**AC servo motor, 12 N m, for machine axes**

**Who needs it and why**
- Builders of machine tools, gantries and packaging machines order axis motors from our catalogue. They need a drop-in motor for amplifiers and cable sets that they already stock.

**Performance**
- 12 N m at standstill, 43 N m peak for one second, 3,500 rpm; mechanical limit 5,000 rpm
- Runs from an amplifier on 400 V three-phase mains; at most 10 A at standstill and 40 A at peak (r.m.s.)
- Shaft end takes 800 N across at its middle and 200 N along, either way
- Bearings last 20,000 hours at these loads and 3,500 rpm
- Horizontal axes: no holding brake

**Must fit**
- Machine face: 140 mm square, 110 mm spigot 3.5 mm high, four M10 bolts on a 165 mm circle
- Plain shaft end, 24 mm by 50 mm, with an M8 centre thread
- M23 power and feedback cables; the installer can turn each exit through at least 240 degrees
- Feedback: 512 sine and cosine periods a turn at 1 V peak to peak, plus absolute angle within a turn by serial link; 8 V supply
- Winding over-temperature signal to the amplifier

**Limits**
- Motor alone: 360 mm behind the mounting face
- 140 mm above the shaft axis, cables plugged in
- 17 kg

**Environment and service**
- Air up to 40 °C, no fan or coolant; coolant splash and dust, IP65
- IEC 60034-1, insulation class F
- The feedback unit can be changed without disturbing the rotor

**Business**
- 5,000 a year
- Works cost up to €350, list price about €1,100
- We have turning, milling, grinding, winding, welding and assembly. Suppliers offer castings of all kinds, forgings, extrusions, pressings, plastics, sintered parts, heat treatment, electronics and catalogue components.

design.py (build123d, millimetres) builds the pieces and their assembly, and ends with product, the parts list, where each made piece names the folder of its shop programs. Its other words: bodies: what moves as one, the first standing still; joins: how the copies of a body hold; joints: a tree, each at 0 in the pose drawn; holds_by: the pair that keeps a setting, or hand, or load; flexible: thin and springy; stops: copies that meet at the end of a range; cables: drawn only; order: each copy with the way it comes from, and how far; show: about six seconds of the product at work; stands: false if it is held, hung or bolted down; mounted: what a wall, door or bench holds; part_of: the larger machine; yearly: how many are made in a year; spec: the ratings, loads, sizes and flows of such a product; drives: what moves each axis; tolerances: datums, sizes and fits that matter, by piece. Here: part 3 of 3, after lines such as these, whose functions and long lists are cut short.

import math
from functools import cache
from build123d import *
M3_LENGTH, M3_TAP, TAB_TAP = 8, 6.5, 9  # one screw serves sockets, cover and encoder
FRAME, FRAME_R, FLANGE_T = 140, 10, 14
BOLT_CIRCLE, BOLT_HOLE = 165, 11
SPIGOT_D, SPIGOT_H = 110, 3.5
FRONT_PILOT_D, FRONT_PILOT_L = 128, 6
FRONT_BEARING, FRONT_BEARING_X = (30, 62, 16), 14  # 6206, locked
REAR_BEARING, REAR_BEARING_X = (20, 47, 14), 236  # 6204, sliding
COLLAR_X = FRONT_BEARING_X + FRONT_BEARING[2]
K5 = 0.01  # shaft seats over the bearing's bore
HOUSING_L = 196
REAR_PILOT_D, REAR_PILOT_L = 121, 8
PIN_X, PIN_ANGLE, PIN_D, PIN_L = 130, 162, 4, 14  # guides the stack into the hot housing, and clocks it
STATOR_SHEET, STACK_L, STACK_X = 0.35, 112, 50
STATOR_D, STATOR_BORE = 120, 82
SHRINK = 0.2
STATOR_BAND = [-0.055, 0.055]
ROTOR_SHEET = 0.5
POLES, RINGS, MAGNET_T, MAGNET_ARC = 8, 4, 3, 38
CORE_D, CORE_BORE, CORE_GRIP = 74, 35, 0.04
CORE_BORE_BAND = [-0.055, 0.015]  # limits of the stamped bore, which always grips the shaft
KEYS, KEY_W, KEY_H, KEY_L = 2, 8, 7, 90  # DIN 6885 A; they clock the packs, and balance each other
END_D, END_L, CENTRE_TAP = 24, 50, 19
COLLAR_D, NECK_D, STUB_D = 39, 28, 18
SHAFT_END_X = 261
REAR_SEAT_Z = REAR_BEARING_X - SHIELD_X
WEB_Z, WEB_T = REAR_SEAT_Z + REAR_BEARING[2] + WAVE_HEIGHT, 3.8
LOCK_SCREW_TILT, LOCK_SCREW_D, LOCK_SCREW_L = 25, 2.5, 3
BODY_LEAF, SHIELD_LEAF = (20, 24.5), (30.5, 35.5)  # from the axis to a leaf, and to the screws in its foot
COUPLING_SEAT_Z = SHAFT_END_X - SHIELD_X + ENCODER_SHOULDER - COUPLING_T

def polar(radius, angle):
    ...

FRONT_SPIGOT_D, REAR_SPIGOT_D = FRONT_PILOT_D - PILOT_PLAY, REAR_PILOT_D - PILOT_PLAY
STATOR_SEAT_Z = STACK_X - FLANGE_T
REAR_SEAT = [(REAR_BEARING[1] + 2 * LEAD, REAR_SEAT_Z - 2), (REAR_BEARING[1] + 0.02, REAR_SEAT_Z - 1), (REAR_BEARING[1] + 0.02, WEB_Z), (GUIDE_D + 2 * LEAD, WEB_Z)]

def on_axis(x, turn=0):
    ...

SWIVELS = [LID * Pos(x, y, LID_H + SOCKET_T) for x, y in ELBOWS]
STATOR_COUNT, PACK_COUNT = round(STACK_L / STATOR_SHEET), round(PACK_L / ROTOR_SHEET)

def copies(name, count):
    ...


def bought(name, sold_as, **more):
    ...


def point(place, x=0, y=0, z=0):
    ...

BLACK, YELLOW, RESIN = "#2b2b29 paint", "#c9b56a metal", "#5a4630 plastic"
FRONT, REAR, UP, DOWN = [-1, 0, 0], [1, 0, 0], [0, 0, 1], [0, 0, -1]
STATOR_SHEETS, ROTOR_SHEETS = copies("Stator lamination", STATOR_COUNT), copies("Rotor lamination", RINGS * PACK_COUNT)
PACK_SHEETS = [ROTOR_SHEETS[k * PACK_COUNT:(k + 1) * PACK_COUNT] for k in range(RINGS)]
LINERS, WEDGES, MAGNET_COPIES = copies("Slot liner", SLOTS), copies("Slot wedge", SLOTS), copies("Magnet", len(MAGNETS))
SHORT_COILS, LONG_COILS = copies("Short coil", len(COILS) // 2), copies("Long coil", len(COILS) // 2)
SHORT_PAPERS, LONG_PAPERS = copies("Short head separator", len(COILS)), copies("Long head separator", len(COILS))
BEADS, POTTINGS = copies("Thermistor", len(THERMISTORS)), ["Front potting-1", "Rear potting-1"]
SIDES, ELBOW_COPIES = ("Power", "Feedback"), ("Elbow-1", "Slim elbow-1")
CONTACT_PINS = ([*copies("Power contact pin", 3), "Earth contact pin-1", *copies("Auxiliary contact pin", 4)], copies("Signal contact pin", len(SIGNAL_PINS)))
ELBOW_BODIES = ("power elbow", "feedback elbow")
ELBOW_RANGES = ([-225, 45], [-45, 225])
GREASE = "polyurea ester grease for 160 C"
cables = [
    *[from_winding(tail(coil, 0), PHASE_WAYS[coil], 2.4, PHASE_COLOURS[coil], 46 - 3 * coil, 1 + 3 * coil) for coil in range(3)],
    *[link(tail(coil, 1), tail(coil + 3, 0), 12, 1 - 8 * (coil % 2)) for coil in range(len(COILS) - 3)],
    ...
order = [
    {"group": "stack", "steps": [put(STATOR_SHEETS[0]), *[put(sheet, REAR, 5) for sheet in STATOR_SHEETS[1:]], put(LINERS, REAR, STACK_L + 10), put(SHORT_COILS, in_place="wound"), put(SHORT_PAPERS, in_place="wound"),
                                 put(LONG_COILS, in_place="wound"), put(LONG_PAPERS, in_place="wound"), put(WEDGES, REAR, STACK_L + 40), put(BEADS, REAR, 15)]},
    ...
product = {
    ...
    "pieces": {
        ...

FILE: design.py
        **bought("Feedback insert", "M23 signal insert, 12 contacts", material="PA66", finish="black plastic", grams=2.5),
        # Wire, paper, resin and tape are bought by the reel or can; the maker winds, folds and pours them to these shapes
        **bought("Short coil", "enamelled copper winding wire 3 x 0.8 mm, class F, 20 turns", material="copper", finish="copper", grams=103),
        **bought("Long coil", "enamelled copper winding wire 3 x 0.8 mm, class F, 20 turns, long heads", material="copper", finish="copper", grams=107),
        **bought("Slot liner", "aramid insulating paper 0.25 mm, class F", material="aramid paper", finish="#e8dfc0 plastic", grams=0.9, flexible=True),
        **{name: {"bought": "aramid phase paper 0.25 mm, class F", "material": "aramid paper", "finish": "#e8dfc0 plastic", "grams": 0.2, "flexible": True} for name in ("Short head separator", "Long head separator")},
        **bought("Slot wedge", "aramid slot closure strip 0.8 mm, class F", material="aramid laminate", finish="#d9c58a plastic", grams=0.6),
        **bought("Front potting", "filled epoxy potting resin, class F, front fill", material="epoxy resin", finish=RESIN, grams=150),
        **bought("Rear potting", "filled epoxy potting resin, class F, rear fill", material="epoxy resin", finish=RESIN, grams=165),
        **bought("Thermistor", "PTC thermistor 145 C, one bead of a triple to DIN 44082, sleeved for reinforced insulation", material="plastic", finish="blue plastic", grams=0.3),
        **bought("Magnet", "sintered NdFeB arc magnet N38SH, 3 mm, poles alternating", material="neodymium", finish="nickel", grams=15.8),
        **bought("Rotor key", f"parallel key DIN6885 A {KEY_W} x {KEY_H} x {KEY_L}, steel C45", material="steel C45", finish="steel", grams=38),
        **bought("Rotor bandage", "glass fibre banding tape, epoxy bonded", material="glass fibre", finish="#d8d2b0 plastic", grams=21),
        **bought("Front bearing inner ring", f"deep groove ball bearing 6206-2Z C3, 30 x 62 x 16, {GREASE}", material="bearing steel", finish="steel", grams=65),
        **bought("Front bearing outer ring", f"deep groove ball bearing 6206-2Z C3, 30 x 62 x 16, {GREASE}", material="bearing steel", finish="steel", grams=135),
        **bought("Rear bearing inner ring", f"deep groove ball bearing 6204-2Z C3, 20 x 47 x 14, {GREASE}", material="bearing steel", finish="steel", grams=34),
        **bought("Rear bearing outer ring", f"deep groove ball bearing 6204-2Z C3, 20 x 47 x 14, {GREASE}", material="bearing steel", finish="steel", grams=76),
        **bought("Encoder bearing inner ring", f"deep groove ball bearing 6900-2Z, 10 x 22 x 6, {GREASE}", material="bearing steel", finish="steel", grams=3),
        **bought("Encoder bearing outer ring", f"deep groove ball bearing 6900-2Z, 10 x 22 x 6, {GREASE}", material="bearing steel", finish="steel", grams=7),
        **bought("Shaft seal", "rotary shaft seal 30 x 50 x 7, type A, FKM", material="rubber FKM", finish="#5a1c16 rubber", grams=19),
        **bought("Bearing shim", "shim ring 50 x 62 x 1, steel, DIN 988", material="steel strip, cold rolled", finish="steel, oiled", grams=8.2),
        **bought("Encoder shim", "shim ring 16 x 22 x 0.5, steel, DIN 988", material="steel strip, cold rolled", finish="steel, oiled", grams=0.7),
        **bought("Bore circlip", "bore circlip DIN 472 62 x 2, groove 65 x 2.15", material="spring steel", finish="blackened spring steel", grams=12, flexible=True),
        **bought("Shaft circlip", "shaft circlip DIN 471 30 x 1.5, groove 28.6 x 1.6", material="spring steel", finish="blackened spring steel", grams=3.2, flexible=True),
        **bought("Encoder circlip", "shaft circlip DIN 471 10 x 1, groove 9.6 x 1.1", material="spring steel", finish="blackened spring steel", grams=0.4, flexible=True),
        **bought("Wave spring", "crest-to-crest wave spring for bearing 6204, 46.6 x 39.2 x 0.55, 4 turns, free height 8.8, 250 N at 5", material="spring steel", finish="bright steel", grams=8.5, flexible=True),

        **bought("Snap ring", "round wire snap ring DIN 7993 A16, on a shaft 16, wire 1.6", material="spring steel", finish="steel, oiled", grams=0.7, flexible=True),
        **bought("Front O-ring", "ORING 122x2"),
        **bought("Rear O-ring", "ORING 115x2"),
        **bought("Cover O-ring", "ORING 101x2"),
        **bought("Socket O-ring", "ORING 18x1"),
        **bought("Swivel O-ring", "ORING 13.5x1.5"),
        **bought("Code disc", "glass code disc for an optical encoder, reflective, 512 lines and an absolute code track", material="glass", finish="chrome", grams=3),
        **bought("Cap bush", "spacer bush for M3, 3.2 x 4.5 x 1.5", material="brass", finish="nickel", grams=0.1),
        **bought("Encoder header", "Molex DuraClik right-angle header 502352-1000, 10 ways, 2 mm pitch, 3 A, -40 to 125 C", material="plastic", finish="white plastic", grams=1.4),
        **bought("Encoder plug", "Molex DuraClik ISL plug 560123-1000 with retainer 560125-1000 and crimp contacts 560124, 10 ways, keyed and latched, 3 A, -40 to 125 C", material="plastic", finish="white plastic", grams=1.6),
        **bought("Power contact pin", "M23 crimp contact pin 2 mm, 630 V 30 A", material="brass", finish="gold", grams=0.8),
        **bought("Earth contact pin", "M23 crimp contact pin 2 mm, leading, for protective earth", material="brass", finish="gold", grams=0.9),
        **bought("Auxiliary contact pin", "M23 crimp contact pin 1 mm, 250 V 7 A", material="brass", finish="gold", grams=0.2),
        **bought("Signal contact pin", "M23 crimp contact pin 1 mm, 250 V 7 A", material="brass", finish="gold", grams=0.2),
        **bought("Winding socket", "panel socket 2 x 3, 5 mm pitch, 630 V 20 A, 130 C, each crimp contact in its own shroud", material="PA66", finish="white plastic", grams=6),
        **bought("Winding plug", "plug 2 x 3, 5 mm pitch, 630 V 20 A, 130 C, keyed and latched, with crimp contacts", material="PA66", finish="white plastic", grams=4),
        **bought("Earth lug", "ring terminal DIN 46234 4-2.5, for 1 to 2.5 mm2", material="copper, tinned", finish="tin", grams=0.8),
        **bought("Earth lock washer", "spring lock washer M4, DIN 127 B, 4.1 x 7.6 x 0.9", material="spring steel", finish="zinc steel", grams=0.2),
        **bought("Hot surface sign", "warning sign ISO 7010 W017, hot surface, side 40 mm, printed aluminium 0.5 mm, with adhesive for 120 C", material="aluminium", finish="#f5c400 paint", grams=0.9),
        # The earth screw has its lock washer; all others go in with thread-locking compound.
        **bought("Earth screw", "ISO7045 M4x8"),
        **bought("Central screw", "ISO4762 M5x40"),
        **bought("Stator pin", f"ISO2338 {PIN_D}x{PIN_L}", finish=BLACK),
        **bought("Sleeve set screw", f"ISO4026 M{LOCK_SCREW_D}x{LOCK_SCREW_L}", finish=BLACK),
        **bought("Lid screw", "ISO7045 M3x10", finish=BLACK),
        **{name: {"bought": f"ISO7045 M3x{M3_LENGTH}", "finish": BLACK} for name in ("Cover screw", "Socket screw")},
        **{name: {"bought": f"ISO7045 M3x{M3_LENGTH}"} for name in ("Coupling screw", "Tab screw", "Board screw", "Winding socket screw")},
    },
    "bodies": {
        "frame": ["Flange-1"],
        "rotor": ["Shaft-1", *copies("Rotor key", KEYS), *ROTOR_SHEETS, *MAGNET_COPIES, *copies("Rotor end plate", 2), "Rotor bandage-1", "Front bearing inner ring-1", "Rear bearing inner ring-1", "Shaft circlip-1",
                  "Encoder shaft-1", *copies("Encoder bearing inner ring", 2), "Encoder circlip-1", "Code disc-1", "Central screw-1"],
        **{body: [ELBOW_COPIES[k], *(f"{piece}-{k + 1}" for piece in ("Swivel O-ring", "Friction ring", "Snap ring", "Sleeve set screw")), f"{SIDES[k]} sleeve-1", f"{SIDES[k]} insert-1", *CONTACT_PINS[k]] for k, body in enumerate(ELBOW_BODIES)},
    },
    "joins": [
        *[[sheet, "Housing-1", "press"] for sheet in STATOR_SHEETS],  # a shrink fit: the stack drops into the heated housing
        *[[sheet, "Shaft-1", "press"] for sheet in ROTOR_SHEETS + copies("Rotor end plate", 2)],
        *[[a, b, "glue"] for stack in (STATOR_SHEETS, ["Rotor end plate-1", *ROTOR_SHEETS, "Rotor end plate-2"]) for a, b in zip(stack, stack[1:])],  # bonding varnish
        *[[name, PACK_SHEETS[k // POLES][PACK_COUNT // 2], "glue"] for k, name in enumerate(MAGNET_COPIES)],  # each is bonded to all the sheets under it
        *[["Rotor bandage-1", name, "glue"] for name in MAGNET_COPIES + copies("Rotor end plate", 2)],
        *[[name, potting, "glue"] for potting in POTTINGS for name in [*SHORT_COILS, *LONG_COILS, *LINERS, *WEDGES]],
        *[[name, POTTINGS[2 * k // len(papers)], "glue"] for papers in (SHORT_PAPERS, LONG_PAPERS) for k, name in enumerate(papers)],
        *[[name, "Rear potting-1", "glue"] for name in BEADS],
        *[[name, "Housing-1", "glue"] for name in (*POTTINGS, "Nameplate-1", "Hot surface sign-1")],
        ["Stator pin-1", "Housing-1", "press"],
        ["Shaft seal-1", "Flange-1", "press"],
        ["Front bearing inner ring-1", "Shaft-1", "press"],
        ["Rear bearing inner ring-1", "Shaft-1", "press"],
        *[[name, seat, "glue"] for ring, seat in (("inner", "Encoder shaft-1"), ("outer", "Encoder body-1")) for name in copies(f"Encoder bearing {ring} ring", 2)],
        ["Code disc-1", "Encoder shaft-1", "glue"],
        ["Encoder header-1", "Encoder board-1", "solder"],
        ["Encoder plug-1", "Encoder header-1", "snap"],
        ["Winding plug-1", "Winding socket-1", "snap"],
        *[[f"{name} insert-1", f"{name} sleeve-1", "press"] for name in SIDES],
        *[[pin, f"{name} insert-1", "snap"] for name, pins in zip(SIDES, CONTACT_PINS) for pin in pins],
    ],
    "joints": [
        {"name": "shaft", "type": "hinge", "on": "frame", "moves": "rotor", "at": point(on_axis(0)), "axis": REAR},
        *[{"name": body, "type": "hinge", "on": "frame", "moves": body, "at": point(SWIVELS[k]), "axis": UP, "range": ELBOW_RANGES[k], "holds_by": [f"Friction ring-{k + 1}", f"Swivel socket-{k + 1}"]} for k, body in enumerate(ELBOW_BODIES)],
    ],
    "stops": [{"joint": body, "at": end, "between": [ELBOW_COPIES[k], f"Swivel socket-{k + 1}"]} for k, body in enumerate(ELBOW_BODIES) for end in ELBOW_RANGES[k]],
    "drives": [{"joint": "shaft", "by": ["Long coil-1", "Rotor bandage-1"], "rated": 12, "peak": 43, "speed": 3500 * 6, "brake": False}],
    "tolerances": {
        "Flange": {"general": "ISO 2768-mK", "datums": [[0, FRAME / 2 - 5, 0], [SPIGOT_D / 2, 0, -SPIGOT_H / 2]],
                   "features": [{"at": [FRONT_BEARING[1] / 2, 0, FRONT_BEARING_X + 5], "size": "H6", "position": 0.03, "ra": 0.8}, {"at": [FRONT_PILOT_D / 2, 0, FLANGE_T - 3], "size": "H7", "position": 0.04},
                                {"at": [0, FRAME / 2 - 2, FLANGE_T], "place": 0.05}, {"at": [FRONT_BEARING[1] / 2 - 2, 0, FRONT_BEARING_X], "place": 0.05}]},
        "Housing": {"general": "ISO 2768-mK", "datums": [[0, FRAME / 2 - 3, 0], [FRONT_SPIGOT_D / 2, 0, -1]],
                    "features": [{"at": [(STATOR_D - SHRINK) / 2, 0, STATOR_SEAT_Z + STACK_L / 2], "size": "JS7", "position": 0.05}, {"at": [REAR_PILOT_D / 2, 0, HOUSING_L - 5], "size": "H7", "position": 0.05},
                                 {"at": [0, FRAME / 2 - 3, HOUSING_L], "place": 0.1}]},
        "Rear shield": {"general": "ISO 2768-mK", "datums": [[0, 3 - FRAME / 2, 0], [REAR_SPIGOT_D / 2, 0, -1]],
                        "features": [{"at": [REAR_SEAT[1][0] / 2, 0, REAR_SEAT_Z + 5], "size": "H6", "position": 0.03, "ra": 0.8}, {"at": [REAR_BEARING[1] / 2 - 3, 0, WEB_Z], "place": 0.05},
                                     {"at": [0, SHIELD_LEAF[1], COUPLING_SEAT_Z], "place": 0.1}]},
        "Shaft": {"general": "ISO 2768-mK", "datums": [[0, COLLAR_D / 2 - 2, COLLAR_X], [(FRONT_BEARING[0] + K5) / 2, 0, FRONT_BEARING_X + 5]],
                  "features": [{"at": [0, NECK_D / 2 - 2, REAR_BEARING_X], "place": 0.1}, {"at": [0, STUB_D / 2 - 2, SHAFT_END_X], "place": 0.1}]},
        "Stator lamination": {"features": [{"at": [STATOR_D / 2, 0, STATOR_SHEET / 2], "size": STATOR_BAND}]},
        "Rotor lamination": {"features": [{"at": [*polar(CORE_BORE / 2, 45), ROTOR_SHEET / 2], "size": CORE_BORE_BAND}]},
    },
    "cables": cables,
    "order": order,
    "show": [
        {"move": {"power elbow": -135, "feedback elbow": 135}, "seconds": 1.2},
        {"move": {"power elbow": 0, "feedback elbow": 0}, "seconds": 0.8},
        {"move": {"shaft": 1440}, "seconds": 2.5, "steady": True},
        {"move": {"shaft": 1260}, "seconds": 0.7},
        {"move": {"shaft": 1350}, "seconds": 0.8},
    ],
    "spec": {
        "grams": 14000,  # an estimate for this frame and length
        "watts": 4400,  # standstill torque at 3,500 rpm; what it gives without a pause at that speed is less
        "rpm": 5000,  # the rotor's mechanical limit
        "volts": 400, "ip": 65,
        "mates": [["Flange-1", f"PCD {BOLT_CIRCLE}"]],
        "loads": [{"on": "Shaft-1", "newtons": 800, "way": DOWN, "at": point(on_axis(-END_L / 2))}, {"on": "Shaft-1", "newtons": 200, "way": REAR, "at": point(on_axis(-END_L))}, {"joint": "shaft", "newton_metres": 43}],
    },
}
